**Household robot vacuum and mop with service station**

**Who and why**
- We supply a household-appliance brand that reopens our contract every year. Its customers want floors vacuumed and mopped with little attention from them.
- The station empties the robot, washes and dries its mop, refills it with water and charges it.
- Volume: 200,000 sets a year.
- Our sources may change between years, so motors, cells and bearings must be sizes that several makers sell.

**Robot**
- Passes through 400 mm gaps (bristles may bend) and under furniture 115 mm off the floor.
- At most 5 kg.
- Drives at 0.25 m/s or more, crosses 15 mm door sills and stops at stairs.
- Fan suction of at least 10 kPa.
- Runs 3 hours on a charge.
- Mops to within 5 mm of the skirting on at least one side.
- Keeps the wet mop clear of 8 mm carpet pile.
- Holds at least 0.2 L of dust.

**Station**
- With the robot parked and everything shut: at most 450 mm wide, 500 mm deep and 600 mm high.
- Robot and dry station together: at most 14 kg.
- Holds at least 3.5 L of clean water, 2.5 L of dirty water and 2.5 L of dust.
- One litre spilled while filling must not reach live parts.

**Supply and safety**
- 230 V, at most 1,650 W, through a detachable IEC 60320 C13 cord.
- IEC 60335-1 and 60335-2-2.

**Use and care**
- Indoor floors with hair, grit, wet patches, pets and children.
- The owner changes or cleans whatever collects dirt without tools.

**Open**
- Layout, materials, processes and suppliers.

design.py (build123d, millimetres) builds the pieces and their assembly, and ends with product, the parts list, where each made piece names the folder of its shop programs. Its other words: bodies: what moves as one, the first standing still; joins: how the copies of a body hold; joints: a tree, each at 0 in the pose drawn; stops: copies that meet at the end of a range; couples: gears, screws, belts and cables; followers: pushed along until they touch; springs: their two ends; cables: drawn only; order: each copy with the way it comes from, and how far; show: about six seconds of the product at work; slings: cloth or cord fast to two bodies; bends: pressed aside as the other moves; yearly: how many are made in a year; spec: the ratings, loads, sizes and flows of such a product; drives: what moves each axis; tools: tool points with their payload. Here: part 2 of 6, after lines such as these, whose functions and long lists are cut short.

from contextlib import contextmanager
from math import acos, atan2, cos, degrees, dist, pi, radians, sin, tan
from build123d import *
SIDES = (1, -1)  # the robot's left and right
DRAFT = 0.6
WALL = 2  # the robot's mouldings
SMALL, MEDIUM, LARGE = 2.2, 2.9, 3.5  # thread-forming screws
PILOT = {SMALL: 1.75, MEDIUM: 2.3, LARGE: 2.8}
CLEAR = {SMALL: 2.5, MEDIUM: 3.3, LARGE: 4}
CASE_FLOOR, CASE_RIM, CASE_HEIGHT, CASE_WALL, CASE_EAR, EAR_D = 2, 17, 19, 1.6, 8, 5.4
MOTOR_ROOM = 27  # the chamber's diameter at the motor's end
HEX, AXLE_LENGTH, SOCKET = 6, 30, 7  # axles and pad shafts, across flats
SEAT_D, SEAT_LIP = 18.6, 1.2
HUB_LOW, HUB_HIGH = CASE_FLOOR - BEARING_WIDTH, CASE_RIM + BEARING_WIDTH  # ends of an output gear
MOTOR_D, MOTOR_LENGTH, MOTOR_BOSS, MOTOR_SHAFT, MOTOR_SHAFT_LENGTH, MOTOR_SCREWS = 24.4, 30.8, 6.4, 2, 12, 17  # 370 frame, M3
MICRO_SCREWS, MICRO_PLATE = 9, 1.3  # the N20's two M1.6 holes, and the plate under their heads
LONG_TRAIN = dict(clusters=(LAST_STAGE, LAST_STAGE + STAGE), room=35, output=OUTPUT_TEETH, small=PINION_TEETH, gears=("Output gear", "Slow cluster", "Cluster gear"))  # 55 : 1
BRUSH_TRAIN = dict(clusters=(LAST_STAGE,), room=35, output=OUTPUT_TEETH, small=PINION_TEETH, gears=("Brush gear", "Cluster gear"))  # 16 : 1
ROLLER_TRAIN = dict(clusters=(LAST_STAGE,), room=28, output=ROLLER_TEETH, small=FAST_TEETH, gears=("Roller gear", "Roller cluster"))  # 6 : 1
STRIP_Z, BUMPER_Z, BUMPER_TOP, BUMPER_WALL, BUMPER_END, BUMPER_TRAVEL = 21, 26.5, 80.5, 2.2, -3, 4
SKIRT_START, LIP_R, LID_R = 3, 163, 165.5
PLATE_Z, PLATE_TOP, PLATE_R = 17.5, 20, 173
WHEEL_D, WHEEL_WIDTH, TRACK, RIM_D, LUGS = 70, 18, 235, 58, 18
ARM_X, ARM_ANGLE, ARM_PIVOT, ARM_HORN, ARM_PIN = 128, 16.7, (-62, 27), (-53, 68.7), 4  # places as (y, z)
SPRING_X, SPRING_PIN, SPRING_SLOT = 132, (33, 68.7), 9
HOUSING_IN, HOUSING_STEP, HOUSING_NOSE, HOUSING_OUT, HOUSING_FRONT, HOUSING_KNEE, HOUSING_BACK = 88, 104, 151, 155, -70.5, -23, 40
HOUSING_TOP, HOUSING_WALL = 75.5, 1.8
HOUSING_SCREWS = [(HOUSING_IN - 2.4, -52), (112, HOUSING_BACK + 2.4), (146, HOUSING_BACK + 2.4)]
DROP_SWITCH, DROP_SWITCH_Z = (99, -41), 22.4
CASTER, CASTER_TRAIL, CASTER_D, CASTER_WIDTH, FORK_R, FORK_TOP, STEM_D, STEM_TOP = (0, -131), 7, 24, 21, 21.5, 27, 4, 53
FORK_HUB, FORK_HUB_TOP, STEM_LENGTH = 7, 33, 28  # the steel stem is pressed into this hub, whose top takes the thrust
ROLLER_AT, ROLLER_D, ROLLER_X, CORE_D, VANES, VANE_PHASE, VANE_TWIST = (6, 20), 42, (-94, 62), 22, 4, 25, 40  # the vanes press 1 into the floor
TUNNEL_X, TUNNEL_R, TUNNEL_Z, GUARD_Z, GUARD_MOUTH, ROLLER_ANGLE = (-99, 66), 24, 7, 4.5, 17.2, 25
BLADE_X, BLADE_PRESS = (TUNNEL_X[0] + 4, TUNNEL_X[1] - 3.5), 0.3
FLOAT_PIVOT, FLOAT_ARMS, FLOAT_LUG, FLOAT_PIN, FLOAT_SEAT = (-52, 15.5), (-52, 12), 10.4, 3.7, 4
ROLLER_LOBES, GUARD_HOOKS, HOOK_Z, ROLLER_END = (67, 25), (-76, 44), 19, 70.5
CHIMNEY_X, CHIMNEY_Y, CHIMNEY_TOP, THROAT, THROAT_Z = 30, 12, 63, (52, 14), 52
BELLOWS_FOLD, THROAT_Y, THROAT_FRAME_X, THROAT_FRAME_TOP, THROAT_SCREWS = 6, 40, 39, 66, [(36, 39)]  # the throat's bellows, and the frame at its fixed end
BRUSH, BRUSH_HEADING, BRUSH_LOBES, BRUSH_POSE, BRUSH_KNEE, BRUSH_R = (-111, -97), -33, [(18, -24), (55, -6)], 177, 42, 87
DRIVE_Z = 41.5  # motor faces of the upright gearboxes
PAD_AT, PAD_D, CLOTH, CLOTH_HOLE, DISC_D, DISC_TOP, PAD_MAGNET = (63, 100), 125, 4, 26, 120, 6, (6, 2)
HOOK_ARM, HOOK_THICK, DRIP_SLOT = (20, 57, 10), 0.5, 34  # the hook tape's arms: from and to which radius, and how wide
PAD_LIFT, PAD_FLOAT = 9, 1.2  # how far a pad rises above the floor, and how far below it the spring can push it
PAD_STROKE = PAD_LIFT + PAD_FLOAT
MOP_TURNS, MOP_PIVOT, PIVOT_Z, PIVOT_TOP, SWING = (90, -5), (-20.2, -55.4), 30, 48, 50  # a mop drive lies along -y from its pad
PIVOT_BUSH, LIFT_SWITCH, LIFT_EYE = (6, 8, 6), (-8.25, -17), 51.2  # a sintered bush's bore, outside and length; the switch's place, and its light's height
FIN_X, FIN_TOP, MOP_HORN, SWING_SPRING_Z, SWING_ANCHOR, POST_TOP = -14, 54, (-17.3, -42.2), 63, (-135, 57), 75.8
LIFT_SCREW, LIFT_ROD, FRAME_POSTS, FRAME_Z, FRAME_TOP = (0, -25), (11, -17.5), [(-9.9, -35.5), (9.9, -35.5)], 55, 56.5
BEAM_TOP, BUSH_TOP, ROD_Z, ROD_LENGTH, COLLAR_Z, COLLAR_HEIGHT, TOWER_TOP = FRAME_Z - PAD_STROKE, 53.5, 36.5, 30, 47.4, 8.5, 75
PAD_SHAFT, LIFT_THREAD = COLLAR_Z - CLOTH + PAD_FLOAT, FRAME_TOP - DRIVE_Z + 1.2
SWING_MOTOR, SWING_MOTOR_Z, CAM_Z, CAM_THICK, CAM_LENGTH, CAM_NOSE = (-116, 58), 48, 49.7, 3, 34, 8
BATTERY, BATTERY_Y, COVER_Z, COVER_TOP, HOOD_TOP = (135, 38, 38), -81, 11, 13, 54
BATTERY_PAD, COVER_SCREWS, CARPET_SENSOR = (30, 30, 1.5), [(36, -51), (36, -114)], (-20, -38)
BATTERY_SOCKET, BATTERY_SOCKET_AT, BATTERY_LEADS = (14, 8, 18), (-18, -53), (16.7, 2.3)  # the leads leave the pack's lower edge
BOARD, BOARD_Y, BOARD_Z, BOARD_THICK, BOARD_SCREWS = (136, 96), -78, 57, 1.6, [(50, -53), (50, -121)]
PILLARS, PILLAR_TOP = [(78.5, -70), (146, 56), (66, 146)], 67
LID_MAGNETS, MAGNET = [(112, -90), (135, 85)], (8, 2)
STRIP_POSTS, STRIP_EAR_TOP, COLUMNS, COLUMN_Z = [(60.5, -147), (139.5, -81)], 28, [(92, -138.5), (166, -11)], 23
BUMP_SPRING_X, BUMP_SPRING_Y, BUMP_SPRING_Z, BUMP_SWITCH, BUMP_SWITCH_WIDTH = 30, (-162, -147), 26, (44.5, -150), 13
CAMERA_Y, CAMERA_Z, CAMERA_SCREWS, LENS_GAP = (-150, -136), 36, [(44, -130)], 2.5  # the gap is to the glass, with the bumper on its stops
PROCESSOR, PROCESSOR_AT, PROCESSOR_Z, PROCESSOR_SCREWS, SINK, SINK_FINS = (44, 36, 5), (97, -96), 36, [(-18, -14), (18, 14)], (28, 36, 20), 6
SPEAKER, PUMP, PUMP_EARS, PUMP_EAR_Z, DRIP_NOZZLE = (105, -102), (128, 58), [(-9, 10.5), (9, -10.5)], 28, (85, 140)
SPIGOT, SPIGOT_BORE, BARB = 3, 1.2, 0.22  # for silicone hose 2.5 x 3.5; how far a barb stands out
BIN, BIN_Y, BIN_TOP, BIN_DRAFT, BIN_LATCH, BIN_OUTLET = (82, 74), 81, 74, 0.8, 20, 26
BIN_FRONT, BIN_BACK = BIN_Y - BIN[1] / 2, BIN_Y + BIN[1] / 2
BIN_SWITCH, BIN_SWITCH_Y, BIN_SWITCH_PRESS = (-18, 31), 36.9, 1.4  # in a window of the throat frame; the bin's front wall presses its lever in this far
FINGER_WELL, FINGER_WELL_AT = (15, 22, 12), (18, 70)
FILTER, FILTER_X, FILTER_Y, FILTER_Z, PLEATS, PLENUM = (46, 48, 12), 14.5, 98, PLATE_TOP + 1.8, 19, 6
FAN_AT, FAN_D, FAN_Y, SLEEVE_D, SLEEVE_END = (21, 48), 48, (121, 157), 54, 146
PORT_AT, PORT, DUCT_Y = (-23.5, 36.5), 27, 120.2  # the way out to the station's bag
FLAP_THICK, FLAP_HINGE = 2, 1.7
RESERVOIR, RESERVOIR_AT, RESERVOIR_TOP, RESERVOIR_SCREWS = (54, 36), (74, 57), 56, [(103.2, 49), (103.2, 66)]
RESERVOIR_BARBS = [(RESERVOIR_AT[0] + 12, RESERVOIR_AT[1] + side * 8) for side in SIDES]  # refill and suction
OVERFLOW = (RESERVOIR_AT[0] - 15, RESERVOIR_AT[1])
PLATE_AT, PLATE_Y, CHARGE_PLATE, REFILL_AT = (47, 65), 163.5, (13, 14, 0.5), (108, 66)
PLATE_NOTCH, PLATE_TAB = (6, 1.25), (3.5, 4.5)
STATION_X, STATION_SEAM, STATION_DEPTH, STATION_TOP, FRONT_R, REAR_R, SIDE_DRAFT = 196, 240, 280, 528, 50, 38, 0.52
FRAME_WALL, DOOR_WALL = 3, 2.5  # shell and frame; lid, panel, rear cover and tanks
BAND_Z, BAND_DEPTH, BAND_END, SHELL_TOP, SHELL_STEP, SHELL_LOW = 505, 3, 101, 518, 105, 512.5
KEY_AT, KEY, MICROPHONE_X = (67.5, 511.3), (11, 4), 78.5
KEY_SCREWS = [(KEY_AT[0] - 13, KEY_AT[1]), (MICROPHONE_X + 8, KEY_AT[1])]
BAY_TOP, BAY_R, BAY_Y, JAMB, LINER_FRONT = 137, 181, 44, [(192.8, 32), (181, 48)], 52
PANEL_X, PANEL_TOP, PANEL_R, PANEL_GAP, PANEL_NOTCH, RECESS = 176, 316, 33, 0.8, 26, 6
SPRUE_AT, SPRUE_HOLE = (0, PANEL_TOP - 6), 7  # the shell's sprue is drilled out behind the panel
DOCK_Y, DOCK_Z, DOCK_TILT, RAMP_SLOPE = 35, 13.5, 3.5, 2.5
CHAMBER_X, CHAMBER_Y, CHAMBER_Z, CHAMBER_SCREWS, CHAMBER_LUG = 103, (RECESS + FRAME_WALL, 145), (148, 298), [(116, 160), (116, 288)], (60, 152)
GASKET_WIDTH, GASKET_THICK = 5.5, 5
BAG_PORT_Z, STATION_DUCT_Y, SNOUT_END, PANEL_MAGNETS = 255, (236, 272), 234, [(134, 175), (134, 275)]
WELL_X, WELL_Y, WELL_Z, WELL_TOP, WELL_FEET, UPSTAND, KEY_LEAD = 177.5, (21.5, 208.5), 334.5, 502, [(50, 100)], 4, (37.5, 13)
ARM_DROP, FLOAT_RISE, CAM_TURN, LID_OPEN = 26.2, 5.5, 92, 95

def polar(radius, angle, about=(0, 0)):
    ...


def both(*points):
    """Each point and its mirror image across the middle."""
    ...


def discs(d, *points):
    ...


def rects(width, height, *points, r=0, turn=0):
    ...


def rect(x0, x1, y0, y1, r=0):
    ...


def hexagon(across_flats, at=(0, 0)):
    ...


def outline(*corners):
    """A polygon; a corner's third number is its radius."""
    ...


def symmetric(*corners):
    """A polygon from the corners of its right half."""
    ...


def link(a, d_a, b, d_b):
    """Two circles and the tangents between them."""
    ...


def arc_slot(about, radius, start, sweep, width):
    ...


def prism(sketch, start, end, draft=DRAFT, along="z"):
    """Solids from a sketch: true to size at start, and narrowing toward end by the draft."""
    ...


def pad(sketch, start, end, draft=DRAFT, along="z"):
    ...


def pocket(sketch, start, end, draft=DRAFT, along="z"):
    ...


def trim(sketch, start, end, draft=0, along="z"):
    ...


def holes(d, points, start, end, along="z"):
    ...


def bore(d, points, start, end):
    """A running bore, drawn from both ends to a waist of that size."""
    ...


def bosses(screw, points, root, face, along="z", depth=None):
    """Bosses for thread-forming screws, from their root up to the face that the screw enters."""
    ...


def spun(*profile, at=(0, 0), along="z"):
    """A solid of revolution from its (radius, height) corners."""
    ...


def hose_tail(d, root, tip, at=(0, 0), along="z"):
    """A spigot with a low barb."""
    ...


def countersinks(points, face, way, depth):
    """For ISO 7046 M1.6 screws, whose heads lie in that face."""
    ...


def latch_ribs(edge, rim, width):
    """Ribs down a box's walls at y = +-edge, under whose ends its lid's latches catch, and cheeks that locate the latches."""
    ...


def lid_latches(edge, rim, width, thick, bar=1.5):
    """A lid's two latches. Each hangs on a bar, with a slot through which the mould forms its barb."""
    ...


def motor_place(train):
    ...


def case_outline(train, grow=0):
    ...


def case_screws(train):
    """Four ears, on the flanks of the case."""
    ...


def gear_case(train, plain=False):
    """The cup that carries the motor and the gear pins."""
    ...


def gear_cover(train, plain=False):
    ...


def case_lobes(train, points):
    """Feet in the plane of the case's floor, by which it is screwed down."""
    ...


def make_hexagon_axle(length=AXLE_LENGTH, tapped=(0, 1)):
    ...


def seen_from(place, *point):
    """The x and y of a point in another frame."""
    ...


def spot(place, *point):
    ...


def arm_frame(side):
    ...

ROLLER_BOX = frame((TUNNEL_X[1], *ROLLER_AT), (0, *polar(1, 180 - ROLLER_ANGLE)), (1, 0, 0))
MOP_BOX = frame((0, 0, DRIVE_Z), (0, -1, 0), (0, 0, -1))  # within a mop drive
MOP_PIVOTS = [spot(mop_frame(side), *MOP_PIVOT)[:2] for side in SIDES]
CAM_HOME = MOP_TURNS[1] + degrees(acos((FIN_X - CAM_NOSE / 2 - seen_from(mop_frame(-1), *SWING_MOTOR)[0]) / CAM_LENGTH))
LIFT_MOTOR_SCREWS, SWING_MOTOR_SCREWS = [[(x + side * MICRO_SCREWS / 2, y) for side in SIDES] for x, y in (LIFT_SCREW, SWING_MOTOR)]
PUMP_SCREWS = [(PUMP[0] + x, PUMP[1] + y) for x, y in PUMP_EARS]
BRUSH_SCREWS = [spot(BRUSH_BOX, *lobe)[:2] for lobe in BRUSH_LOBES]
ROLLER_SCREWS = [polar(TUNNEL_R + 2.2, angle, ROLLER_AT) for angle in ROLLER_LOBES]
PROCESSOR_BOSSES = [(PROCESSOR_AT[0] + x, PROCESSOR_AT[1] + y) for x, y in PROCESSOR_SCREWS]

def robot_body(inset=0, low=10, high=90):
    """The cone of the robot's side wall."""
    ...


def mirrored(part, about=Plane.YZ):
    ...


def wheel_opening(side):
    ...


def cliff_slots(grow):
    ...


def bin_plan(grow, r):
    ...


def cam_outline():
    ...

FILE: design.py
def make_chassis():
    hood = lambda grow: rects(BATTERY[0] + 1 + grow, BATTERY[2] + 1.4 + grow, (0, BATTERY_Y), r=0.8 + grow / 2)
    swing_from = degrees(atan2(PAD_AT[1] - MOP_PIVOTS[1][1], -PAD_AT[0] - MOP_PIVOTS[1][0]))
    swing_radius = dist(MOP_PIVOT, (0, 0))
    swing_stop = polar(LONG_TRAIN["room"] / 2 + CASE_WALL + 2, swing_from + SWING + 90, polar(swing_radius, swing_from + SWING, MOP_PIVOTS[1]))
    with BuildPart() as chassis:
        nose = spun((0, PLATE_Z), (PLATE_R - 2, PLATE_Z), (PLATE_R, PLATE_Z + 2), (PLATE_R, PLATE_TOP), (0, PLATE_TOP), at=(0, BUMPER_TRAVEL))  # bevelled for thresholds
        add(prism(discs(2 * PLATE_R), PLATE_Z, PLATE_TOP, 0)[0] & nose)
        rim = (discs(2 * PLATE_R - 0.6) - discs(2 * PLATE_R - 3.8)) & rect(-200, 200, SKIRT_START + 1, 200)
        pad(rim - rects(PORT + 7, 40, (PORT_AT[0], PLATE_R)), PLATE_TOP, PLATE_TOP + 6)

        # Battery pocket and caster well, both open below
        pad(hood(2 * WALL), PLATE_TOP, HOOD_TOP)
        pad(discs(2 * FORK_R + 8, CASTER), PLATE_TOP, FORK_TOP + 3.5, 2)
        pad(discs(FORK_HUB + 1 + 2 * WALL, CASTER), FORK_TOP + 2, FORK_HUB_TOP + WALL)
        pad(discs(STEM_D + 4.4, CASTER), FORK_HUB_TOP, STEM_TOP - 0.3)
        pocket(hood(0), PLATE_Z, HOOD_TOP - WALL)
        pocket(discs(2 * FORK_R + 4, CASTER), PLATE_Z, FORK_TOP + 1.5, 2)
        pocket(discs(FORK_HUB + 1, CASTER), FORK_TOP, FORK_HUB_TOP)
        bore(STEM_D + 0.1, [CASTER], FORK_HUB_TOP, STEM_TOP)

        # Pillars for the upper shell, and bosses
        pad(discs(10.6, *both(*PILLARS)), PLATE_TOP, PILLAR_TOP)
        pocket(discs(7.2, *both(*PILLARS)), PLATE_Z, PILLAR_TOP - WALL)
        holes(CLEAR[MEDIUM], both(*PILLARS), PILLAR_TOP - WALL, PILLAR_TOP)
        for points, top in ((both(*BOARD_SCREWS), BOARD_Z), (BRUSH_SCREWS, DRIVE_Z - CASE_FLOOR), (both(*CAMERA_SCREWS), CAMERA_Z), (PROCESSOR_BOSSES, PROCESSOR_Z)):
            bosses(MEDIUM, points, PLATE_TOP, top, depth=9)
            pocket(discs(3.6, *points), PLATE_Z, top - 10.5)
        pad(discs(6.2, *both(*COVER_SCREWS)), PLATE_TOP, PLATE_TOP + 8)
        holes(PILOT[MEDIUM], both(*COVER_SCREWS), PLATE_Z, PLATE_TOP + 6.5)
        pad(discs(8.4, *MOP_PIVOTS), PLATE_TOP, PIVOT_Z)
        holes(PILOT[MEDIUM], MOP_PIVOTS, PLATE_TOP, PIVOT_Z)

        # The bumper's posts and spring seats
        pad(discs(12, *both(*STRIP_POSTS)), PLATE_TOP, STRIP_Z - 0.1, 0)
        pad(discs(6, *both(*STRIP_POSTS)), PLATE_TOP, STRIP_EAR_TOP + 0.3)
        holes(PILOT[MEDIUM], both(*STRIP_POSTS), PLATE_Z + 1, STRIP_EAR_TOP + 1)
        pad([rect(x - 5, x + 5, y - 3.5, y + 2) - rect(x - 3.3, x + 3.3, y - 5, y) for x, y in both((BUMP_SPRING_X, BUMP_SPRING_Y[1]))], PLATE_TOP, 30)

        # Seats of the bin, fan, duct, pump, speaker, left mop drive and sensors
        corners = (bin_plan(1, 6) - bin_plan(-0.6, 4.4)) & rects(100, 22, (0, BIN_FRONT + 1), (0, BIN_BACK - 4))
        pad(corners - rect(-THROAT_FRAME_X - 1, THROAT_FRAME_X + 1, 0, BIN_Y) - rect(-60, 60, BIN_BACK - 5, 200), PLATE_TOP, PLATE_TOP + 8)
        add([rib - prism(discs(SLEEVE_D, FAN_AT), *FAN_Y, 0, "y")[0] for rib in prism(rects(48, 1.8, (FAN_AT[0], 127), (FAN_AT[0], 141)), PLATE_TOP, 40)])
        pad([rects(24, 2, (FAN_AT[0], FAN_Y[1] + 1)), rects(1.6, 12, *[(PORT_AT[0] + side * (PORT / 2 + 2.9), 156) for side in SIDES]),
             rects(3, 1.6, (PORT_AT[0] - PORT / 2 - 4, DUCT_Y + 3))], PLATE_TOP, PLATE_TOP + 10)
        pad(rects(20, 1.8, (PORT_AT[0], 128)), PLATE_TOP, PORT_AT[1] - PORT / 2 - WALL, 0)
        bosses(MEDIUM, PUMP_SCREWS, PLATE_TOP, PUMP_EAR_Z, depth=9)
        pad([discs(31.4, SPEAKER) - discs(28.1, SPEAKER), discs(SEAT_D + 3.6, PAD_AT)], PLATE_TOP, PLATE_TOP + 2.3, 0)
        pad(rects(16, 9, *both(DROP_SWITCH)) - rects(9, 4, *both(DROP_SWITCH)), PLATE_TOP, DROP_SWITCH_Z + 2.3, 0)
        pocket(rects(12.9, 5.9, *both(DROP_SWITCH)), DROP_SWITCH_Z, DROP_SWITCH_Z + 2.3, 0)
        add([hose_tail(SPIGOT, PLATE_TOP, PLATE_TOP + 8, at) for at in both(DRIP_NOZZLE)])

        # The swing motor's tower, open below, with stops for the cam; the swing's stop, and its spring's post
        tower_top = SWING_MOTOR_Z + MICRO_PLATE
        swept = [cam_outline().moved(Location(SWING_MOTOR, CAM_HOME + CAM_TURN * k / 4)) for k in range(5)]
        pad(rects(19, 17, SWING_MOTOR, r=2.5), PLATE_TOP, tower_top)
        pocket(rects(15.2, 13.2, SWING_MOTOR, r=0.8), PLATE_Z, SWING_MOTOR_Z)
        pad(discs(16, SWING_MOTOR) - discs(12.4, SWING_MOTOR) - swept, tower_top, CAM_Z + CAM_THICK, 0)
        holes(4.2, [SWING_MOTOR], SWING_MOTOR_Z, tower_top)
        countersinks(SWING_MOTOR_SCREWS, tower_top, -1, MICRO_PLATE)
        pocket(rects(5, 7, (SWING_MOTOR[0], SWING_MOTOR[1] - 8)), PLATE_Z, PLATE_TOP + 7)  # its leads
        pad(discs(4, swing_stop), PLATE_TOP, PLATE_TOP + 10, 0)
        pad(discs(4.7, SWING_ANCHOR), PLATE_TOP, POST_TOP)
        pad(rects(13, 2, SWING_ANCHOR), PLATE_TOP, SWING_SPRING_Z - 3.5)

        # Saddles for the roller housing's pivots, and ribs
        pad(rects(6, 2, *[(x + way * 6.2, FLOAT_PIVOT[0] + side * 3.1) for x, way in zip(FLOAT_ARMS, (-1, 1)) for side in SIDES]), PLATE_Z, COVER_TOP + 0.3)
        pad([rects(1.6, 56, (-103, 7), (97, 7)), rects(1.6, 37, (0, -41), (-76, -41)), rects(64, 1.6, (0, 166 - 4)) - rect(-45, 0, 150, 170)], PLATE_TOP, PLATE_TOP + 8)

        # Openings
        front, back = ROLLER_AT[0] - TUNNEL_R - 4.1, ROLLER_AT[0] + TUNNEL_R + 4.6
        roller_bay = outline((-100.5, front), (FLOAT_ARMS[0] - 4, front), (FLOAT_ARMS[0] - 4, -46), (FLOAT_ARMS[0] + 4, -46), (FLOAT_ARMS[0] + 4, front),
                             (FLOAT_ARMS[1] - 4, front), (FLOAT_ARMS[1] - 4, -46), (87.6, -46), (87.6, front), (90, front), (90, back), (-100.5, back))
        screw_notches = [link((x, y + BUMPER_TRAVEL / 2), 11, (x * 1.05, y * 1.05), 11) for x, y in both(*COLUMNS)]  # the bumper's screws float in them
        pocket([roller_bay, *map(wheel_opening, SIDES), arc_slot(MOP_PIVOTS[1], swing_radius, swing_from, SWING, SEAT_D + 1.5), discs(SEAT_D + 0.1, PAD_AT),
                discs(16, BRUSH), *cliff_slots(0.2), rects(BUMP_SWITCH_WIDTH + 0.2, 5.2, *both(BUMP_SWITCH)), discs(14.2, CARPET_SENSOR), discs(5, OVERFLOW),
                *screw_notches, rects(BATTERY_SOCKET[0] + 0.2, BATTERY_SOCKET[1] + 0.2, BATTERY_SOCKET_AT),
                discs(CLEAR[MEDIUM], *both(*HOUSING_SCREWS, *THROAT_SCREWS), *RESERVOIR_SCREWS), discs(SPIGOT_BORE, *both(DRIP_NOZZLE)),
                discs(2.5, SPEAKER, *[polar(7, 60 * k, SPEAKER) for k in range(6)])], PLATE_Z, PLATE_TOP + 8, 0)
    return chassis.part


def make_bottom_cover():
    plan = lambda inset: symmetric((64 - inset, -24 + 2 * inset), (64 - inset, -47 - inset / 2, 4), (75 - inset, -54 - inset / 2, 4),
                                   (75 - inset, -122 + inset, 6), (56 - inset / 2, -128 + inset), (20 - inset / 2, -166 + inset, 12))
    skid = lambda up: prism(outline((-168, PLATE_Z + up), (-153, COVER_Z - 1 + up), (0, COVER_Z - 1 + up), (0, 25), (-168, 25)),
                            -80, 80, 0, "x")[0]  # lifts the nose onto a threshold
    with BuildPart() as cover:
        add(prism(plan(0), PLATE_Z, COVER_Z, 3)[0] & skid(0))
        add(prism(plan(WALL), PLATE_Z, COVER_TOP, 3)[0] & skid(2.2), mode=Mode.SUBTRACT)
        pad(discs(10, *both(*COVER_SCREWS)), COVER_TOP, PLATE_Z, 2)
        pocket(discs(6.6, *both(*COVER_SCREWS)), COVER_Z, PLATE_Z - WALL, 2)
        pad(rects(5, 4, *[(x, -27) for x in FLOAT_ARMS], *[(x + way * 6.2, FLOAT_PIVOT[0]) for x, way in zip(FLOAT_ARMS, (-1, 1))]), COVER_TOP, FLOAT_PIVOT[1] - FLOAT_SEAT / 2, 0)
        pocket([discs(CLEAR[MEDIUM], *both(*COVER_SCREWS)), discs(2 * FORK_R + 3, CASTER), discs(14.6, CARPET_SENSOR)], COVER_Z, PLATE_Z, 0)
    return cover.part


def make_battery_pad():
    with BuildPart() as foam:
        pad(rects(*BATTERY_PAD[:2], r=2), 0, BATTERY_PAD[2], 0)
    return foam.part


# ---------------------------------------------------------------- wheels and caster

def housing_outline(inset):
    return outline((HOUSING_IN + inset, HOUSING_FRONT + inset, 4 - inset), (HOUSING_NOSE - inset, HOUSING_FRONT + inset, 4 - inset), (HOUSING_NOSE - inset, -52),
                   (HOUSING_OUT - inset, -20), (HOUSING_OUT - inset, HOUSING_BACK - inset, 4 - inset), (HOUSING_STEP + inset, HOUSING_BACK - inset, 4 - inset),
                   (HOUSING_STEP + inset, HOUSING_KNEE - inset), (HOUSING_IN + inset, HOUSING_KNEE - inset, 4 - inset))


def arm_ear(k):
    """The (y, z) of one of a wheel arm's ears, which are also its stops."""
    return spot(arm_frame(1), *case_screws(LONG_TRAIN)[k])[1:]


HOUSING_PINS = [(d, at, wall - (at[1] - PLATE_TOP - d) * tan(radians(DRAFT))) for d, at, wall in ((ARM_PIN, ARM_PIVOT, HOUSING_NOSE), (3, SPRING_PIN, HOUSING_OUT))]


def pin_holes():
    """For the arm's and the spring's pins, with a lead-in at the outer wall."""
    return [spun((0, 50), (d / 2 - 0.015, 50), (d / 2 - 0.015, face - 0.4), (d / 2 + 0.6, face + 0.2), (d / 2 + 0.6, 200), (0, 200), at=at, along="x") for d, at, face in HOUSING_PINS]


def make_left_wheel_housing():
    stop_y, stop_z = arm_ear(1)
    with BuildPart() as housing:
        pad(housing_outline(0), PLATE_TOP, HOUSING_TOP)
        pad(discs(6.2, *HOUSING_SCREWS), PLATE_TOP, PLATE_TOP + 10)
        pocket(housing_outline(HOUSING_WALL), PLATE_TOP, HOUSING_TOP - HOUSING_WALL)
        holes(PILOT[MEDIUM], HOUSING_SCREWS, PLATE_TOP, PLATE_TOP + 8.5)
        pad([rects(8, 2, (ARM_X + 13, stop_y)), rects(2, 8, (ARM_X + 13, stop_y))], HOUSING_TOP - 1, stop_z + EAR_D / 2)  # upper stop
        pocket(rects(20, 18, (HOUSING_IN + 1, -45), r=2), HOUSING_TOP, HOUSING_TOP - 9)  # leads
        pocket(rect(SPRING_X - SPRING_SLOT / 2, SPRING_X + SPRING_SLOT / 2, ARM_HORN[0] - 6, SPRING_PIN[0] + 3.5, r=2), HOUSING_TOP - HOUSING_WALL, HOUSING_TOP, 0)  # the spring is hooked in from here
        add(pin_holes(), mode=Mode.SUBTRACT)
    return housing.part


def make_right_wheel_housing():
    return mirrored(make_left_wheel_housing())


def make_left_wheel_arm():
    pivot, horn, motor = seen_from(arm_frame(1), 0, *ARM_PIVOT), seen_from(arm_frame(1), 0, *ARM_HORN), (motor_place(LONG_TRAIN), 0)
    tube_end, chamber = HOUSING_IN + HOUSING_WALL + 0.4 - ARM_X, case_outline(LONG_TRAIN, 0.8)
    with BuildPart() as arm:
        gear_case(LONG_TRAIN)
        pad(link(motor, 4.2, pivot, 4) - chamber, CASE_RIM, 0)
        pad(discs(9.6, pivot), CASE_RIM, tube_end)
        pocket(discs(ARM_PIN + 0.15, pivot), tube_end, CASE_RIM, -DRAFT)
        pad(link(motor, 9, horn, 7) - chamber - discs(2.5, horn), SPRING_X - ARM_X - 1.5, SPRING_X - ARM_X + 1.5, 0)
    return arm.part


def make_right_wheel_arm():
    return mirrored(make_left_wheel_arm(), Plane.XZ)


def make_left_arm_cover():
    pivot = seen_from(arm_frame(1), 0, *ARM_PIVOT)
    end = HOUSING_NOSE - HOUSING_WALL - 0.4 - ARM_X
    with BuildPart() as cover:
        gear_cover(LONG_TRAIN)
        pad(link((motor_place(LONG_TRAIN), 0), 14, pivot, 9.6), CASE_RIM, CASE_HEIGHT, 0)
        pad(discs(8, pivot), CASE_HEIGHT, end, 0)
        holes(ARM_PIN + 0.2, [pivot], CASE_RIM, end)
    return cover.part


def make_right_arm_cover():
    return mirrored(make_left_arm_cover(), Plane.XZ)


def make_wheel_hub():
    """Its middle plane is z = 0, and the axle comes from +z."""
    half, seat = WHEEL_WIDTH / 2 - 0.5, ARM_X + HUB_LOW - SOCKET - TRACK / 2
    with BuildPart() as hub:
        add(spun((1.7, seat - WALL), (RIM_D / 2 - 2.2, seat - WALL), (RIM_D / 2 - 2, -half), (RIM_D / 2 - 0.15, -half), (RIM_D / 2, 0), (RIM_D / 2 - 0.15, half),
                 (RIM_D / 2 - 2, half), (RIM_D / 2 - 2.2, seat), (5.7, seat), (5.5, seat + SOCKET), (1.7, seat + SOCKET)))
        pad([rects(22, 1.4, polar(16, 60 * k), turn=60 * k) for k in range(6)], seat, seat + 3, 0)
        pocket(hexagon(HEX + 0.05), seat, seat + SOCKET, -DRAFT)
    return hub.part


def make_tyre():
    half, root = WHEEL_WIDTH / 2 - 0.5, WHEEL_D / 2 - 2.5
    with BuildPart() as tyre:
        add(spun((RIM_D / 2 - 0.15, -half), (root - 0.15, -half), (root, 0), (root - 0.15, half), (RIM_D / 2 - 0.15, half), (RIM_D / 2, 0)))
        for row, end in enumerate((half, -half)):
            angles = [(k + row / 2) * 360 / LUGS for k in range(LUGS)]
            pad([rects(4, 7, polar(WHEEL_D / 2 - 1.5, angle), turn=angle) & discs(WHEEL_D) for angle in angles], 0, end, 1)
    return tyre.part


def make_caster_fork():
    slot, back = CASTER_WIDTH / 2 + 0.4, CASTER_D / 2 - CASTER_TRAIL + 1.3
    dome = lambda inset: spun((0, 7 + inset), (15 - inset / 2, 7 + inset, 5 - inset), (FORK_R - 0.3 - inset, 14 + inset / 2, 6 - inset),
                              (FORK_R - inset, FORK_TOP), (0, FORK_TOP)).rotate(Axis.Z, 90)
    with BuildPart() as fork:
        add(dome(0))
        kept = prism(rect(-slot - WALL, slot + WALL, -30, back + WALL, r=3), 5, FORK_TOP + 1) + prism(rects(50, 5.4, (0, -CASTER_TRAIL)), 5, CASTER_D / 2 + 2.8)
        add(dome(WALL).cut(*kept), mode=Mode.SUBTRACT)
        pad(discs(FORK_HUB), FORK_TOP, FORK_HUB_TOP)
        pocket(rect(-slot + 0.15, slot - 0.15, -30, back, r=1), FORK_TOP - WALL, 5, -DRAFT)
        holes(STEM_D - 0.03, [(0, 0)], STEM_TOP - STEM_LENGTH, FORK_HUB_TOP)
        holes(2.97, [(-CASTER_TRAIL, CASTER_D / 2)], -30, 30, "x")
    return fork.part


def make_caster_wheel():
    half, radius = CASTER_WIDTH / 2, CASTER_D / 2
    with BuildPart() as wheel:
        add(spun((0, -half), (radius - 1.3, -half, 1.5), (radius - 0.04, -3), (radius, 0), (radius - 0.04, 3), (radius - 1.3, half, 1.5), (0, half)))
        bore(3.15, [(0, 0)], -half, half)
        for side in SIDES:
            pocket(discs(2 * radius - 6.6) - discs(7), side * half, side, 1)
    return wheel.part


# ---------------------------------------------------------------- roller

def tunnel_section(inset, low):
    (y, z), radius = ROLLER_AT, TUNNEL_R - inset
    return outline((y - radius - 0.5, low), (y + radius + 0.5, low), (y + radius - 0.3, z + radius, radius - 0.5), (y - radius + 0.3, z + radius, radius - 0.5))

def chimney_window():
    return prism(rects(*THROAT, (0, THROAT_Z), r=2), ROLLER_AT[0] + TUNNEL_R - 4, 60, -DRAFT, "y")


def hook_places():
    """Where the guard's hooks take the housing's walls: x, y and the way out."""
    return [(x, ROLLER_AT[0] + side * (TUNNEL_R + 0.5), side) for x in GUARD_HOOKS for side in SIDES]


def make_roller_housing():
    (left, right), (y, z), back = TUNNEL_X, ROLLER_AT, ROLLER_AT[0] + TUNNEL_R + 0.5
    with BuildPart() as housing:
        pad(tunnel_section(0, TUNNEL_Z), left, right, 0, "x")
        trim(rect(left, 100, -50, 50), TUNNEL_Z, CHIMNEY_TOP, DRAFT)
        pad(rect(-CHIMNEY_X, CHIMNEY_X, CHIMNEY_Y, back + 0.2, r=3), TUNNEL_Z, CHIMNEY_TOP)
        top_boss, rear_boss = ROLLER_SCREWS
        pad(discs(6.2, top_boss, rear_boss), right - 10, right, 0, "x")
        add(prism(rect(right - 10.05, right + 1, top_boss[0] - 3.15, top_boss[0] + 3.15), top_boss[1], z + TUNNEL_R - 6, -1)[0] & prism(rect(0, right, 0, 40), 30, 50, 0)[0])
        add(prism(tunnel_section(WALL - 0.1, TUNNEL_Z - 1), left, right, 0, "x")[0] & prism(rect(left + WALL, right - WALL, -30, 40), TUNNEL_Z - 1, 50)[0], mode=Mode.SUBTRACT)
        pocket(rect(WALL - CHIMNEY_X, CHIMNEY_X - WALL, CHIMNEY_Y + WALL, back - WALL + 0.2, r=1.5), TUNNEL_Z, CHIMNEY_TOP - WALL)
        add(chimney_window(), mode=Mode.SUBTRACT)
        holes(PILOT[MEDIUM], ROLLER_SCREWS, right - 9, right, "x")
        holes(MOTOR_D + 0.4, [spot(ROLLER_BOX, motor_place(ROLLER_TRAIN), 0, 0)[1:]], right - MOTOR_LENGTH - 3, right, "x")  # room for the motor
        for d, start, end in ((14.1, left, left + 3), (SEAT_D + 0.2, right - 3, right)):  # notches for the cap and the gearbox's pilot
            pocket(link((y, z), d, (y, -5), d + 0.6), start, end, 0, "x")
        for x, way in zip(FLOAT_ARMS, (-1, 1)):
            for end in (-2, 1.2):
                pad(rect(x - 3, x + 3, FLOAT_PIVOT[0] - 2, y - TUNNEL_R + 0.8), FLOAT_PIVOT[1], FLOAT_PIVOT[1] + end, 1)
            pad(discs(FLOAT_PIN, FLOAT_PIVOT), x, x + way * 9.5, 0, "x")
        pad([rect(x - 7, x + 7, wall - side, wall + side * 1.05) for x, wall, side in hook_places()], TUNNEL_Z, HOOK_Z)
        pad([rect(left - 6, left + 1, y + 8, y + 16)], TUNNEL_Z, FLOAT_LUG)  # upper stop
        pad(rects(1.4, 3, *[(x, y + TUNNEL_R - 2.2) for x in (*range(-86, -34, 8), *range(38, 60, 8))]) & rect(-200, 200, y + ROLLER_D / 2 + 0.3, 40), z + 9, z - 2, 1)  # comb
    return housing.part


def make_roller_guard():
    """Its hooks have ramps both ways, so that it pulls off by hand, with about 40 N."""
    (left, right), y = TUNNEL_X, ROLLER_AT[0]
    with BuildPart() as guard:
        pad([rect(left, right - 0.5, y - TUNNEL_R - 0.5, y + TUNNEL_R + 0.5, r=2),
             *[rect(x - 9, x + 9, wall - side, wall + side * 2.7) for x, wall, side in hook_places()]], GUARD_Z, TUNNEL_Z, 0)
        pocket([rect(*BLADE_X, y - GUARD_MOUTH, y + GUARD_MOUTH, r=1), *[rect(x - 5, x + 5, wall - side * 1.5, wall + side * 1.3) for x, wall, side in hook_places()]],
               GUARD_Z, TUNNEL_Z, 0)
        for x, wall, side in hook_places():
            hook = [(1.3, TUNNEL_Z), (2.7, TUNNEL_Z), (2.4, HOOK_Z + 3.5), (1.3, HOOK_Z + 3.5), (0.2, HOOK_Z + 1), (0.2, HOOK_Z + 0.6), (1.1, HOOK_Z - 0.1)]
            add(prism(outline(*[(wall + side * out, z) for out, z in hook]), x - 6, x + 6, 0, "x")[0] & prism(rects(10, 12, (x, wall)), TUNNEL_Z, HOOK_Z + 4, 1)[0])
        pad(rect(left, left + WALL, y - 5, y + 5), TUNNEL_Z, ROLLER_AT[1] - 5)  # holds the bearing cap up
        holes(14, [ROLLER_AT], left, left + WALL, "x")
    return guard.part


def blade_section():
    """The (y, z) of the floor blade's corners: a foot under the guard's rear bar, and a lip that leans toward the roller."""
    return [(ROLLER_AT[0] + GUARD_MOUTH + y, z) for y, z in ((0.3, GUARD_Z), (0.3, GUARD_Z - 1), (2.6, GUARD_Z - 1), (-1.4, -BLADE_PRESS), (-0.2, -BLADE_PRESS),
                                                             (4.2, GUARD_Z - 1), (6, GUARD_Z - 1), (6, GUARD_Z))]


def make_floor_blade():
    """It shuts the mouth behind, and leads what the vanes strike up into the tunnel."""
    with BuildPart() as blade:
        pad(outline(*blade_section()), *BLADE_X, 0, "x")
    return blade.part


def make_roller_core():
    """Along z, with the robot's x for heights."""
    (start, end), shoulder = ROLLER_X, TUNNEL_X[1] + HUB_LOW - 0.2
    with BuildPart() as core:
        pad(discs(CORE_D + 1.6), start + 1.5, end)
        pocket(discs(CORE_D - 2.4), start + 1.5, end - WALL)
        pad(discs(9), end, shoulder, 0)
        pad(hexagon(HEX + 0.25), shoulder, ROLLER_END, 5)  # tapered, so that the roller tilts out with the gearbox in place
        pocket(discs(3), ROLLER_END, end, 1)
    return core.part


def make_roller_vanes():
    start, end = ROLLER_X[0] + 1.5, ROLLER_X[1]
    middle = (start + end) / 2
    with BuildSketch(Plane.XY.offset(middle)) as section:
        Circle(CORE_D / 2 + 2)
        with PolarLocations(ROLLER_D / 2 - 5.05, VANES, VANE_PHASE):
            Rectangle(10, 1.6)
    with BuildPart() as vanes:
        for stop, way in ((start, -1), (end, 1)):
            add(Solid.extrude_linear_with_rotation(section.sketch.face(), (0, 0, middle), (0, 0, stop - middle), way * VANE_TWIST))
        pocket(discs(CORE_D + 1.6), start, end)
    return vanes.part


def make_roller_plug():
    start = ROLLER_X[0]
    with BuildPart() as plug:
        add(spun((1.485, start), (CORE_D / 2 + 0.8, start), (CORE_D / 2 + 0.8, start + 1.5), (CORE_D / 2 - 1.18, start + 1.5), (CORE_D / 2 - 1.25, start + 8),
                 (CORE_D / 2 - 2.8, start + 8), (CORE_D / 2 - 3, start + 2), (3.4, start + 2), (3.3, start + 8), (1.485, start + 8)))
    return plug.part


def make_bearing_cap():
    wall = TUNNEL_X[0] + WALL
    with BuildPart() as cap:
        add(spun((0, wall - 3.2), (6.96, wall - 3.2), (7, wall + 0.3), (9, wall + 0.3), (8.95, wall + 2.2),
                 (3.47, wall + 2.2), (3.47, wall - 0.8), (2.6, wall - 0.8), (2.6, wall - 1.8), (0, wall - 1.8)))
    return cap.part


def make_roller_case():
    with BuildPart() as case:
        gear_case(ROLLER_TRAIN)
        case_lobes(ROLLER_TRAIN, [seen_from(ROLLER_BOX, 0, *at) for at in ROLLER_SCREWS])
    return case.part


def make_roller_cover():
    with BuildPart() as cover:
        gear_cover(ROLLER_TRAIN)
    return cover.part


def square_hose(at, size, rings):
    """A loft along y through rounded rectangles, each given by its y and by how far it stands outside that size."""
    return Solid.make_loft([rects(size[0] + 2 * grow, size[1] + 2 * grow, at, r=2 + grow).face().outer_wire().moved(Plane.XZ.offset(-y).location) for y, grow in rings], ruled=True)


def throat_solid(skin):
    """The throat's bore, grown by skin: a neck in the housing, one fold, and a neck in the frame."""
    start, neck = ROLLER_AT[0] + TUNNEL_R + 1 - 0.6 * skin, skin - 0.95
    end = THROAT_Y - 0.8 + 0.6 * skin
    rings = [(ROLLER_AT[0] + TUNNEL_R - 1.8, neck), (start, neck), ((start + end) / 2, BELLOWS_FOLD + 1.9 * skin), (end, neck), (THROAT_Y + WALL, neck)]
    return square_hose((0, THROAT_Z), THROAT, rings)


def make_throat():
    """A bellows, whose fold pays out the 8 of rise and 4 of retreat of the floating housing."""
    with BuildPart() as throat:
        add(throat_solid(0.95))
        add(throat_solid(0), mode=Mode.SUBTRACT)
    return throat.part


def make_throat_frame():
    (x, y), back = THROAT_SCREWS[0], THROAT_Y + WALL
    with BuildPart() as inlet:
        pad(rect(-THROAT_FRAME_X, THROAT_FRAME_X, PLATE_TOP, THROAT_FRAME_TOP) - rects(*THROAT, (0, THROAT_Z), r=2), THROAT_Y, back, 0, "y")
        pad([rect(side * (x - 3), side * THROAT_FRAME_X, PLATE_TOP, PLATE_TOP + 9) + rect(side * (THROAT_FRAME_X - 1.6), side * THROAT_FRAME_X, PLATE_TOP, THROAT_FRAME_TOP) for side in SIDES], THROAT_Y, y - 3, DRAFT, "y")
        pad(rects(1.6, 8, *both((x - 6, PLATE_TOP + 5))), back, BIN_FRONT + 0.4, 0, "y")  # the bin's foot stops on these
        holes(PILOT[MEDIUM], both(*THROAT_SCREWS), PLATE_TOP, PLATE_TOP + 8)
        pad(rects(8.7, 15.7, BIN_SWITCH) & rect(-THROAT_FRAME_X, 0, PLATE_TOP, BIN_SWITCH[1] - 2), THROAT_Y, BIN_SWITCH_Y - 1.4, DRAFT, "y")  # the bin switch's seat
        pocket(rects(5.9, 12.9, BIN_SWITCH), BIN_SWITCH_Y, back, -DRAFT, "y")
    return inlet.part


def flared_lip(size, height, flare):
    """A seal that slides down the bin's wall, and that suction presses to it. It stands on y = 0 round an opening of that size."""
    with BuildPart() as lip:
        add(square_hose((0, 0), size, [(0, 2.2), (0.8, 2.2), (height, flare + 1.1)]))
        add(square_hose((0, 0), size, [(0, 0), (0.8, 0), (height, flare)]), mode=Mode.SUBTRACT)
    return lip.part


def make_inlet_lip():
    return flared_lip(THROAT, BIN_FRONT + 0.7 - THROAT_Y - WALL, 2.6)


# ---------------------------------------------------------------- side brush

def make_brush_case():
    with BuildPart() as case:
        gear_case(BRUSH_TRAIN, plain=True)
        case_lobes(BRUSH_TRAIN, BRUSH_LOBES)
    return case.part


def make_brush_cover():
    with BuildPart() as cover:
        gear_cover(BRUSH_TRAIN, plain=True)
    return cover.part


def make_brush_hub():
    top = DRIVE_Z - HUB_HIGH
    seat = top - SOCKET
    arm = outline((4, 13), (23, 13, 22), (BRUSH_KNEE, 4.2), (BRUSH_KNEE, 8), (24, 16.6, 26), (4, 16.6))
    with BuildPart() as hub:
        with PolarLocations(0, 3):
            add((prism(arm, -3, 3, 0, "y")[0] - prism(rect(BRUSH_KNEE - 6, BRUSH_KNEE + 1, -1.55, 1.55), 0, 20, 0)[0]))
        add(spun((1.7, seat - WALL), (5.4, seat - WALL), (5.5, 13), (11, 13), (10.8, 16.6), (5.5, 16.6), (5.4, top), (1.7, top)))
        pocket(hexagon(HEX + 0.05), seat, top, -DRAFT)
    return hub.part


# ---------------------------------------------------------------- mop drives, drawn about the pad's axis

def make_mop_case():
    motor = (0, -motor_place(LONG_TRAIN))
    with BuildPart() as cup:
        gear_case(LONG_TRAIN)
    with BuildPart() as case:
        add(cup.part.moved(MOP_BOX))
        pad(link(motor, 4.2, MOP_PIVOT, 4) - discs(MOTOR_ROOM + 1.6, motor), PIVOT_Z, DRIVE_Z)
        pad(discs(PIVOT_BUSH[1] + 4.4, MOP_PIVOT), PIVOT_Z, PIVOT_TOP)
        bore(PIVOT_BUSH[0] + 0.8, [MOP_PIVOT], PIVOT_Z, PIVOT_TOP)
        for end, way in ((PIVOT_Z, 1), (PIVOT_TOP, -1)):  # a bush at each end takes the pad's tilting moment
            seat = PIVOT_BUSH[1] / 2 - 0.02
            add(spun((0, end), (seat + 0.4, end), (seat, end + way * 0.4), (seat, end + way * PIVOT_BUSH[2]), (0, end + way * PIVOT_BUSH[2]), at=MOP_PIVOT), mode=Mode.SUBTRACT)
        pad(rect(FIN_X, FIN_X + 2.2, MOP_HORN[1] + 5.5, 9), DRIVE_Z, FIN_TOP)  # the swing cam bears here
        pad(discs(4.4, MOP_HORN), DRIVE_Z - CASE_RIM + CASE_EAR, POST_TOP)
        pad(discs(6.6, LIFT_ROD), DRIVE_Z - CASE_FLOOR, ROD_Z - 1.5)
        holes(2.97, [LIFT_ROD], DRIVE_Z, ROD_Z)
        holes(3.4, [LIFT_SCREW], DRIVE_Z, DRIVE_Z - CASE_FLOOR)  # for the lead screw's tip
        bosses(SMALL, FRAME_POSTS, DRIVE_Z, FRAME_Z, depth=8)
    return case.part


def make_mop_cover():
    with BuildPart() as cover:
        gear_cover(LONG_TRAIN)
    return cover.part


def make_lift_frame():
    guide_top = ROD_Z + ROD_LENGTH
    with BuildPart() as lift:
        pad([link((0, 0), 27, (0, -27), 23), link(FRAME_POSTS[0], 6.4, FRAME_POSTS[1], 6.4), link(LIFT_SCREW, 12, LIFT_ROD, 10.4)], FRAME_Z, FRAME_TOP, 0)
        pad(discs(27), FRAME_TOP, TOWER_TOP, 8)
        pad(discs(10, LIFT_ROD), FRAME_TOP, guide_top)
        pocket(discs(24.4), FRAME_Z, TOWER_TOP - 1.5, 8)
        pocket(discs(7.2, LIFT_ROD), FRAME_Z, BUSH_TOP + PAD_STROKE + 0.5)  # the beam's bush rises into it
        pad(discs(9) - discs(6), TOWER_TOP - 1.5, TOWER_TOP - 4, 3)  # spring seat
        pocket([discs(4.2, LIFT_SCREW), discs(CLEAR[SMALL], *FRAME_POSTS), discs(3.1, LIFT_ROD), rects(8, 2.2, (LIFT_SWITCH[0] + 1.6, LIFT_SWITCH[1]))], FRAME_Z, guide_top, 0)
        countersinks(LIFT_MOTOR_SCREWS, FRAME_TOP - MICRO_PLATE, 1, MICRO_PLATE)
    return lift.part


def make_lift_beam():
    ring_z = DRIVE_Z - HUB_LOW + SEAT_LIP + 0.3
    with BuildPart() as beam:
        pad([link((0, -14), 8, LIFT_SCREW, 10), link(LIFT_SCREW, 9, LIFT_ROD, 8)], DRIVE_Z, BEAM_TOP, 0)
        pad([discs(14), link((0, 0), 8, (0, -7.5), 8.2)], ring_z, COLLAR_Z, 0)
        pad(rect(-3, 3, -11.5, -9.6), DRIVE_Z + 1, ring_z, 0)
        pad(discs(6.4, LIFT_ROD), BEAM_TOP, BUSH_TOP)
        pad(rect(LIFT_SWITCH[0] + 0.2, -3.2, LIFT_SWITCH[1] - 0.65, LIFT_SWITCH[1] + 0.65), DRIVE_Z, LIFT_EYE - 0.5)  # this flag clears the light 0.5 before each stop
        pocket(hexagon(5.47, LIFT_SCREW), DRIVE_Z, DRIVE_Z + 2.4, 0)  # ISO 4032 M3; it pulls into its pocket
        pocket([discs(8), discs(3.4, LIFT_SCREW)], DRIVE_Z, COLLAR_Z, 0)
        bore(3.15, [LIFT_ROD], DRIVE_Z, BUSH_TOP)
    return beam.part


def make_pad_shaft():
    return make_hexagon_axle(PAD_SHAFT, tapped=(1,))


def make_lift_collar():
    with BuildPart() as collar:
        add(spun((1.65, 0), (6, 0), (5.9, COLLAR_HEIGHT), (4.5, COLLAR_HEIGHT), (4.4, COLLAR_HEIGHT + 3), (3.2, COLLAR_HEIGHT + 3), (3, 2), (1.65, 2)))
    return collar.part


def hook_star(grow=0):
    """The corners of the hook tape, whose six arms lie between the drip slots."""
    root, tip, half = HOOK_ARM[0] + grow, HOOK_ARM[1] + grow, HOOK_ARM[2] / 2 + grow
    return [(*polar(side * half, angle + 90, polar(radius, angle)), 2) for angle in (60 * k + DRIP_SLOT / 2 + 30 for k in range(6))
            for radius, side in ((root, -1), (tip, -1), (tip, 1), (root, 1))]


def make_pad_disc():
    hub_top = DRIVE_Z - HUB_HIGH - SEAT_LIP - PAD_LIFT - 0.5
    with BuildPart() as disc:
        add(spun((0, 1), (5.4, 1), (5.5, CLOTH), (DISC_D / 2, CLOTH), (DISC_D / 2 - 0.1, DISC_TOP), (5.5, DISC_TOP), (5.4, hub_top), (0, hub_top)))
        pocket([arc_slot((0, 0), 46, 60 * k, DRIP_SLOT, 10) for k in range(6)], CLOTH, DISC_TOP, 0)  # water drips through to the cloth
        pocket(outline(*hook_star(0.2)) - discs(CLOTH_HOLE - 0.4), CLOTH, CLOTH + HOOK_THICK, 0)
        pocket(hexagon(HEX + 0.1), CLOTH, hub_top, 0)
        holes(PAD_MAGNET[0] + 0.05, [(0, 0)], CLOTH - PAD_MAGNET[1], CLOTH)
    return disc.part


def make_hook_tape():
    with BuildPart() as tape:
        pad(outline(*hook_star()) - discs(CLOTH_HOLE), 0, HOOK_THICK, 0)
    return tape.part


def make_pad_cloth():
    """Looped microfibre, which peels off the hook tape for washing."""
    # Its edges are overlocked; the stitches aren't drawn
    with BuildPart() as cloth:
        pad(discs(PAD_D) - discs(CLOTH_HOLE), 0, CLOTH, 0)
    return cloth.part


def make_swing_cam():
    with BuildPart() as cam:
        pad(cam_outline(), CAM_Z, CAM_Z + CAM_THICK, 0)
        pad(discs(CAM_NOSE - 1), CAM_Z, CAM_Z + 8)
        pocket(discs(2.94) & rect(-2, 2, -2, 1), CAM_Z, CAM_Z + 8, 0)  # the N20's D shaft
    return cam.part


# ---------------------------------------------------------------- dust and water

def bin_ports():
    """The inlet in front, and the outlets to the fan and to the station behind."""
    rear = [discs(BIN_OUTLET, FAN_AT), rects(PORT - 5, PORT - 5, PORT_AT, r=2)]
    return (prism(rects(THROAT[0] - 2, THROAT[1] - 2, (0, THROAT_Z), r=2), BIN_FRONT + 3.5, 10, -DRAFT, "y"), prism(rear, BIN_BACK - 3.5, 145, -DRAFT, "y"))


def across_bin(solids):
    """From latches on the y axis to the bin's sides."""
    return [solid.moved(Location((0, BIN_Y), 90)) for solid in solids]


def make_bin():
    left, right = FILTER_X - FILTER[0] / 2 - 0.3, BIN[0] / 2 - 1.2
    with BuildPart() as dust_bin:
        pad(bin_plan(0, 5), BIN_TOP, PLATE_TOP, BIN_DRAFT)
        add(across_bin(latch_ribs(BIN[0] / 2, BIN_TOP, BIN_LATCH)))
        pocket(bin_plan(-1.8, 3.2), BIN_TOP, FILTER_Z, BIN_DRAFT)
        pad([rect(left - 2.5, left, FILTER_Y - 2.5, BIN_BACK - 1.2) + rect(left - 1, left + 4, FILTER_Y - 2.5, FILTER_Y), rect(right - 5.5, right, FILTER_Y - 2.5, FILTER_Y)],
            PLATE_TOP + 1, BIN_TOP - 10)  # guides, which wedge the filter's gasket against the rear wall
        add([solid for ports in bin_ports() for solid in ports], mode=Mode.SUBTRACT)
    return dust_bin.part


def make_bin_lid():
    """Finger and thumb lift the bin by the bridge between two wells."""
    width, length, depth = FINGER_WELL
    with BuildPart() as lid:
        pad(bin_plan(0, 5), BIN_TOP, BIN_TOP + 1.8, 0)
        pad(bin_plan(-3.3, 2.5) - bin_plan(-4.7, 1.1), BIN_TOP, BIN_TOP - 4, 0.8)
        add(across_bin(lid_latches(BIN[0] / 2, BIN_TOP, BIN_LATCH, 1.8)))
        pad(rects(width + 3.2, length + 3.2, *both(FINGER_WELL_AT), r=6.6), BIN_TOP, BIN_TOP - depth)
        pocket(rects(width, length, *both(FINGER_WELL_AT), r=5), BIN_TOP + 1.8, BIN_TOP + 1.6 - depth)
    return lid.part


def make_bin_gasket():
    with BuildPart() as gasket:
        pad(bin_plan(-1.45, 3.6) - bin_plan(-3.35, 2.5), BIN_TOP - 3, BIN_TOP, 0)
    return gasket.part


def make_filter_gasket():
    """It runs round the cassette's frame, and leaves a plenum behind all the pleats."""
    return flared_lip((FILTER[0] - 7, FILTER[1] - 5), PLENUM, 1.4)


def make_bin_flap():
    """A gasket with a flap in it, on the bin's rear wall at y = 0. The robot's fan sucks it shut, and the station's pulls it open."""
    with BuildPart() as flap:
        pad(rects(PORT + 5.6, PORT + 5.6, r=3) - rects(PORT, PORT, r=2), 0, 2, 0, "y")
        pad(rects(PORT + 2.4, PORT + 2.4, r=3) - rects(PORT, PORT, r=2), 2, 3.1, 0, "y")  # the bead seals on the dust outlet
        pad(rect(1.2 - PORT / 2, PORT / 2 - 1.2, 1.2 - PORT / 2, PORT / 2 + 1.1, r=1), 0, 1, 0, "y")
        pad(rect(1.2 - PORT / 2, PORT / 2 - 1.2, 1.2 - PORT / 2, PORT / 2 - FLAP_HINGE, r=1), 0, FLAP_THICK, 0, "y")  # the leaf is thicker than its hinge
    return flap.part


def make_dust_outlet():
    with BuildPart() as duct:
        pad(rects(PORT + 4.16, PORT + 4.16, PORT_AT, r=4), DUCT_Y, 180, DRAFT, "y")
        pad(rects(PORT + 6, PORT + 6, PORT_AT, r=3), DUCT_Y, DUCT_Y + WALL, 0, "y")
        pocket(rects(PORT, PORT, PORT_AT, r=2), DUCT_Y, 180, DRAFT, "y")
        add(robot_body(WALL + 0.2), mode=Mode.INTERSECT)
    return duct.part


def make_fan_sleeve():
    front = BIN_BACK - 0.8
    with BuildPart() as sleeve:
        add(spun((16.5, front), (17.6, front), (18.2, FAN_Y[0] - 2), (SLEEVE_D / 2, FAN_Y[0] - 1.5), (SLEEVE_D / 2, SLEEVE_END),
                 (FAN_D / 2 - 0.6, SLEEVE_END), (FAN_D / 2 - 0.6, FAN_Y[0]), (16.5, FAN_Y[0]), at=FAN_AT, along="y"))
    return sleeve.part


def make_reservoir():
    with BuildPart() as tank:
        pad(rects(*RESERVOIR, RESERVOIR_AT, r=5), RESERVOIR_TOP, PLATE_TOP)
        pad(discs(7, *RESERVOIR_SCREWS), RESERVOIR_TOP, PLATE_TOP)
        pocket(discs(3.6, *RESERVOIR_SCREWS), RESERVOIR_TOP, PLATE_TOP + 10)
        pocket(rects(RESERVOIR[0] - 3.4, RESERVOIR[1] - 3.4, RESERVOIR_AT, r=3.3), RESERVOIR_TOP, PLATE_TOP + 1.7)
        pad(discs(7, OVERFLOW), PLATE_TOP + 1, RESERVOIR_TOP - 3)  # vent and overflow, onto the left pad
        pocket(discs(4, OVERFLOW), PLATE_TOP, RESERVOIR_TOP - 3)
        holes(PILOT[MEDIUM], RESERVOIR_SCREWS, PLATE_TOP, PLATE_TOP + 8.5)
    return tank.part


def make_reservoir_lid():
    top = RESERVOIR_TOP + 1.7
    with BuildPart() as lid:
        pad(rects(*RESERVOIR, RESERVOIR_AT, r=5), RESERVOIR_TOP, top, 0)
        pad(rects(RESERVOIR[0] - 3.5, RESERVOIR[1] - 3.5, RESERVOIR_AT, r=3.3) - rects(RESERVOIR[0] - 6, RESERVOIR[1] - 6, RESERVOIR_AT, r=2),
            RESERVOIR_TOP, RESERVOIR_TOP - 2.5, 2)
        add([hose_tail(SPIGOT, top, top + 6, at) for at in RESERVOIR_BARBS])
        pad(discs(7, RESERVOIR_BARBS[1]), RESERVOIR_TOP, PLATE_TOP + 3.5)  # dip tube
        pocket(discs(4, RESERVOIR_BARBS[1]), PLATE_TOP + 3.5, RESERVOIR_TOP)
        holes(SPIGOT_BORE, RESERVOIR_BARBS, RESERVOIR_TOP, top + 6)
    return lid.part


def make_charging_plate():
    """Flat on z = 0, with its solder tab bent down."""
    width, height, thick = CHARGE_PLATE
    edge = PLATE_NOTCH[1] - height / 2
    with BuildPart() as plate:
        pad(rects(width, height, r=1) - rect(-PLATE_NOTCH[0] / 2, PLATE_NOTCH[0] / 2, -height, edge), 0, thick, 0)
        bend = (discs(4 * thick, (edge, -thick)) - discs(2 * thick, (edge, -thick))) & rect(edge - 2, edge, -thick, 2)
        pad(bend + rect(edge - 2 * thick, edge - thick, -PLATE_TAB[1], -thick), -PLATE_TAB[0] / 2, PLATE_TAB[0] / 2, 0, "x")
    return plate.part


# ---------------------------------------------------------------- the station's skin

def station_side(y):
    return STATION_X + y * tan(radians(SIDE_DRAFT))


def front_plan(inset=0, back=STATION_SEAM):
    return symmetric((station_side(inset) - inset, inset, FRONT_R - inset), (station_side(back) - inset, back))


def rear_plan(inset=0, front=STATION_SEAM):
    side = lambda y: station_side(2 * STATION_SEAM - y) - inset
    return symmetric((side(front), front), (side(STATION_DEPTH), STATION_DEPTH - inset, REAR_R - inset))


def front_skin(outer, inner):
    """The layer between two depths under the station's face."""
    return prism(front_plan(outer, 120) - front_plan(inner, 130), 0, STATION_TOP, 0)[0]


def panel_outline(grow=0, low=BAY_TOP):
    return symmetric((PANEL_X + grow, low), (PANEL_X + grow, PANEL_TOP + grow, PANEL_R + grow))


def floor_height(y):
    """The slope on which the wheels run."""
    return DOCK_Z + (y - DOCK_Y) * tan(radians(RAMP_SLOPE))


def drawn_back(low, high, depth=110):
    """A layer across the station that thins toward the back."""
    return prism(rect(-220, 220, low, high), 0, depth, DRAFT, "y")[0]


def rim_step():
    return prism(outline((SHELL_STEP, SHELL_TOP + 1), (SHELL_STEP + 2, SHELL_LOW, 2), (STATION_DEPTH, SHELL_LOW), (STATION_DEPTH, 560), (SHELL_STEP, 560)), -230, 230, 0, "x")[0]


def chamber_mouth(grow=0):
    return rect(-CHAMBER_X - grow, CHAMBER_X + grow, CHAMBER_Z[0] - grow, CHAMBER_Z[1] + grow, r=6 + grow)


def make_station_shell():
    (outer_x, outer_y), (inner_x, inner_y) = JAMB
    with BuildPart() as shell:
        pad(front_plan(), 1, SHELL_TOP, 0)
        pocket(front_plan(FRAME_WALL, STATION_SEAM + 5), 0, SHELL_TOP, 0)

        # The band under the lid, and the lower rim behind it
        add(prism(front_plan(1, BAND_END + WALL) - front_plan(BAND_DEPTH + WALL + 0.3, 130), WELL_TOP, SHELL_TOP, 0)[0] & drawn_back(WELL_TOP + 0.2, STATION_TOP))
        band = outline((-5, BAND_Z), (BAND_END, BAND_Z, 3), (BAND_END, STATION_TOP), (-5, STATION_TOP))
        add(prism(band, -210, 210, 0, "x")[0] & front_skin(-2, BAND_DEPTH), mode=Mode.SUBTRACT)
        add(rim_step(), mode=Mode.SUBTRACT)

        # The panel's recess, with the mouth of the bag chamber
        add(prism(panel_outline(FRAME_WALL), 0, 30, 0, "y")[0] & front_skin(1, RECESS + FRAME_WALL))
        add(prism(panel_outline(0, BAY_TOP - 5), -5, 30, 0, "y")[0] & front_skin(-2, RECESS), mode=Mode.SUBTRACT)
        pocket(chamber_mouth(GASKET_WIDTH + 0.3), 0, 12, 0, "y")

        # The bay and its jambs
        pocket(symmetric((210, -5), (210, outer_y - (210 - outer_x) * (inner_y - outer_y) / (outer_x - inner_x)), JAMB[1], (inner_x, 60)), 0, BAY_TOP, 0)
        pad([outline((side * outer_x, outer_y), (side * inner_x, inner_y), (side * inner_x, inner_y + 3.5), (side * (outer_x + 1.2), outer_y + 3)) & front_plan()
             for side in SIDES], 1, BAY_TOP, 0)

        # Grooves for the tank well, and fastenings
        corners = front_plan(1, 62) - symmetric((140, -5), (140, 11), (176, 20), (187, 70))
        for z in (WELL_TOP - FRAME_WALL - 2.8, WELL_TOP + 0.2):
            add([corner & drawn_back(z, z + 2.6, 70) for corner in prism(corners, z - 1, z + 4, 0)])
        holes(CLEAR[LARGE], both(*CHAMBER_SCREWS), 0, 12, "y")
        holes(SPRUE_HOLE, [SPRUE_AT], 0, 12, "y")
        pad(discs(MAGNET[0] + 4, *both(*PANEL_MAGNETS)), RECESS + 1, RECESS + 4, 0, "y")
        holes(MAGNET[0] + 0.05, both(*PANEL_MAGNETS), RECESS, RECESS + MAGNET[1], "y")
        pocket([rects(KEY[0] + 0.5, KEY[1] + 0.5, KEY_AT, r=2.2), discs(2.4, (MICROPHONE_X, KEY_AT[1]))], 0, 10, 0, "y")
        bosses(SMALL, KEY_SCREWS, BAND_DEPTH + WALL, BAND_DEPTH + 8, "y", depth=6)
    return shell.part


def make_station_key():
    back = BAND_DEPTH + WALL + 0.3
    with BuildPart() as key:
        pad(rects(*KEY, KEY_AT, r=1.95), back, BAND_DEPTH - 0.6, 2, "y")
        pad(rects(KEY[0] + 2.5, KEY[1] + 2.5, KEY_AT, r=2), back, back + 1.2, 0, "y")
    return key.part
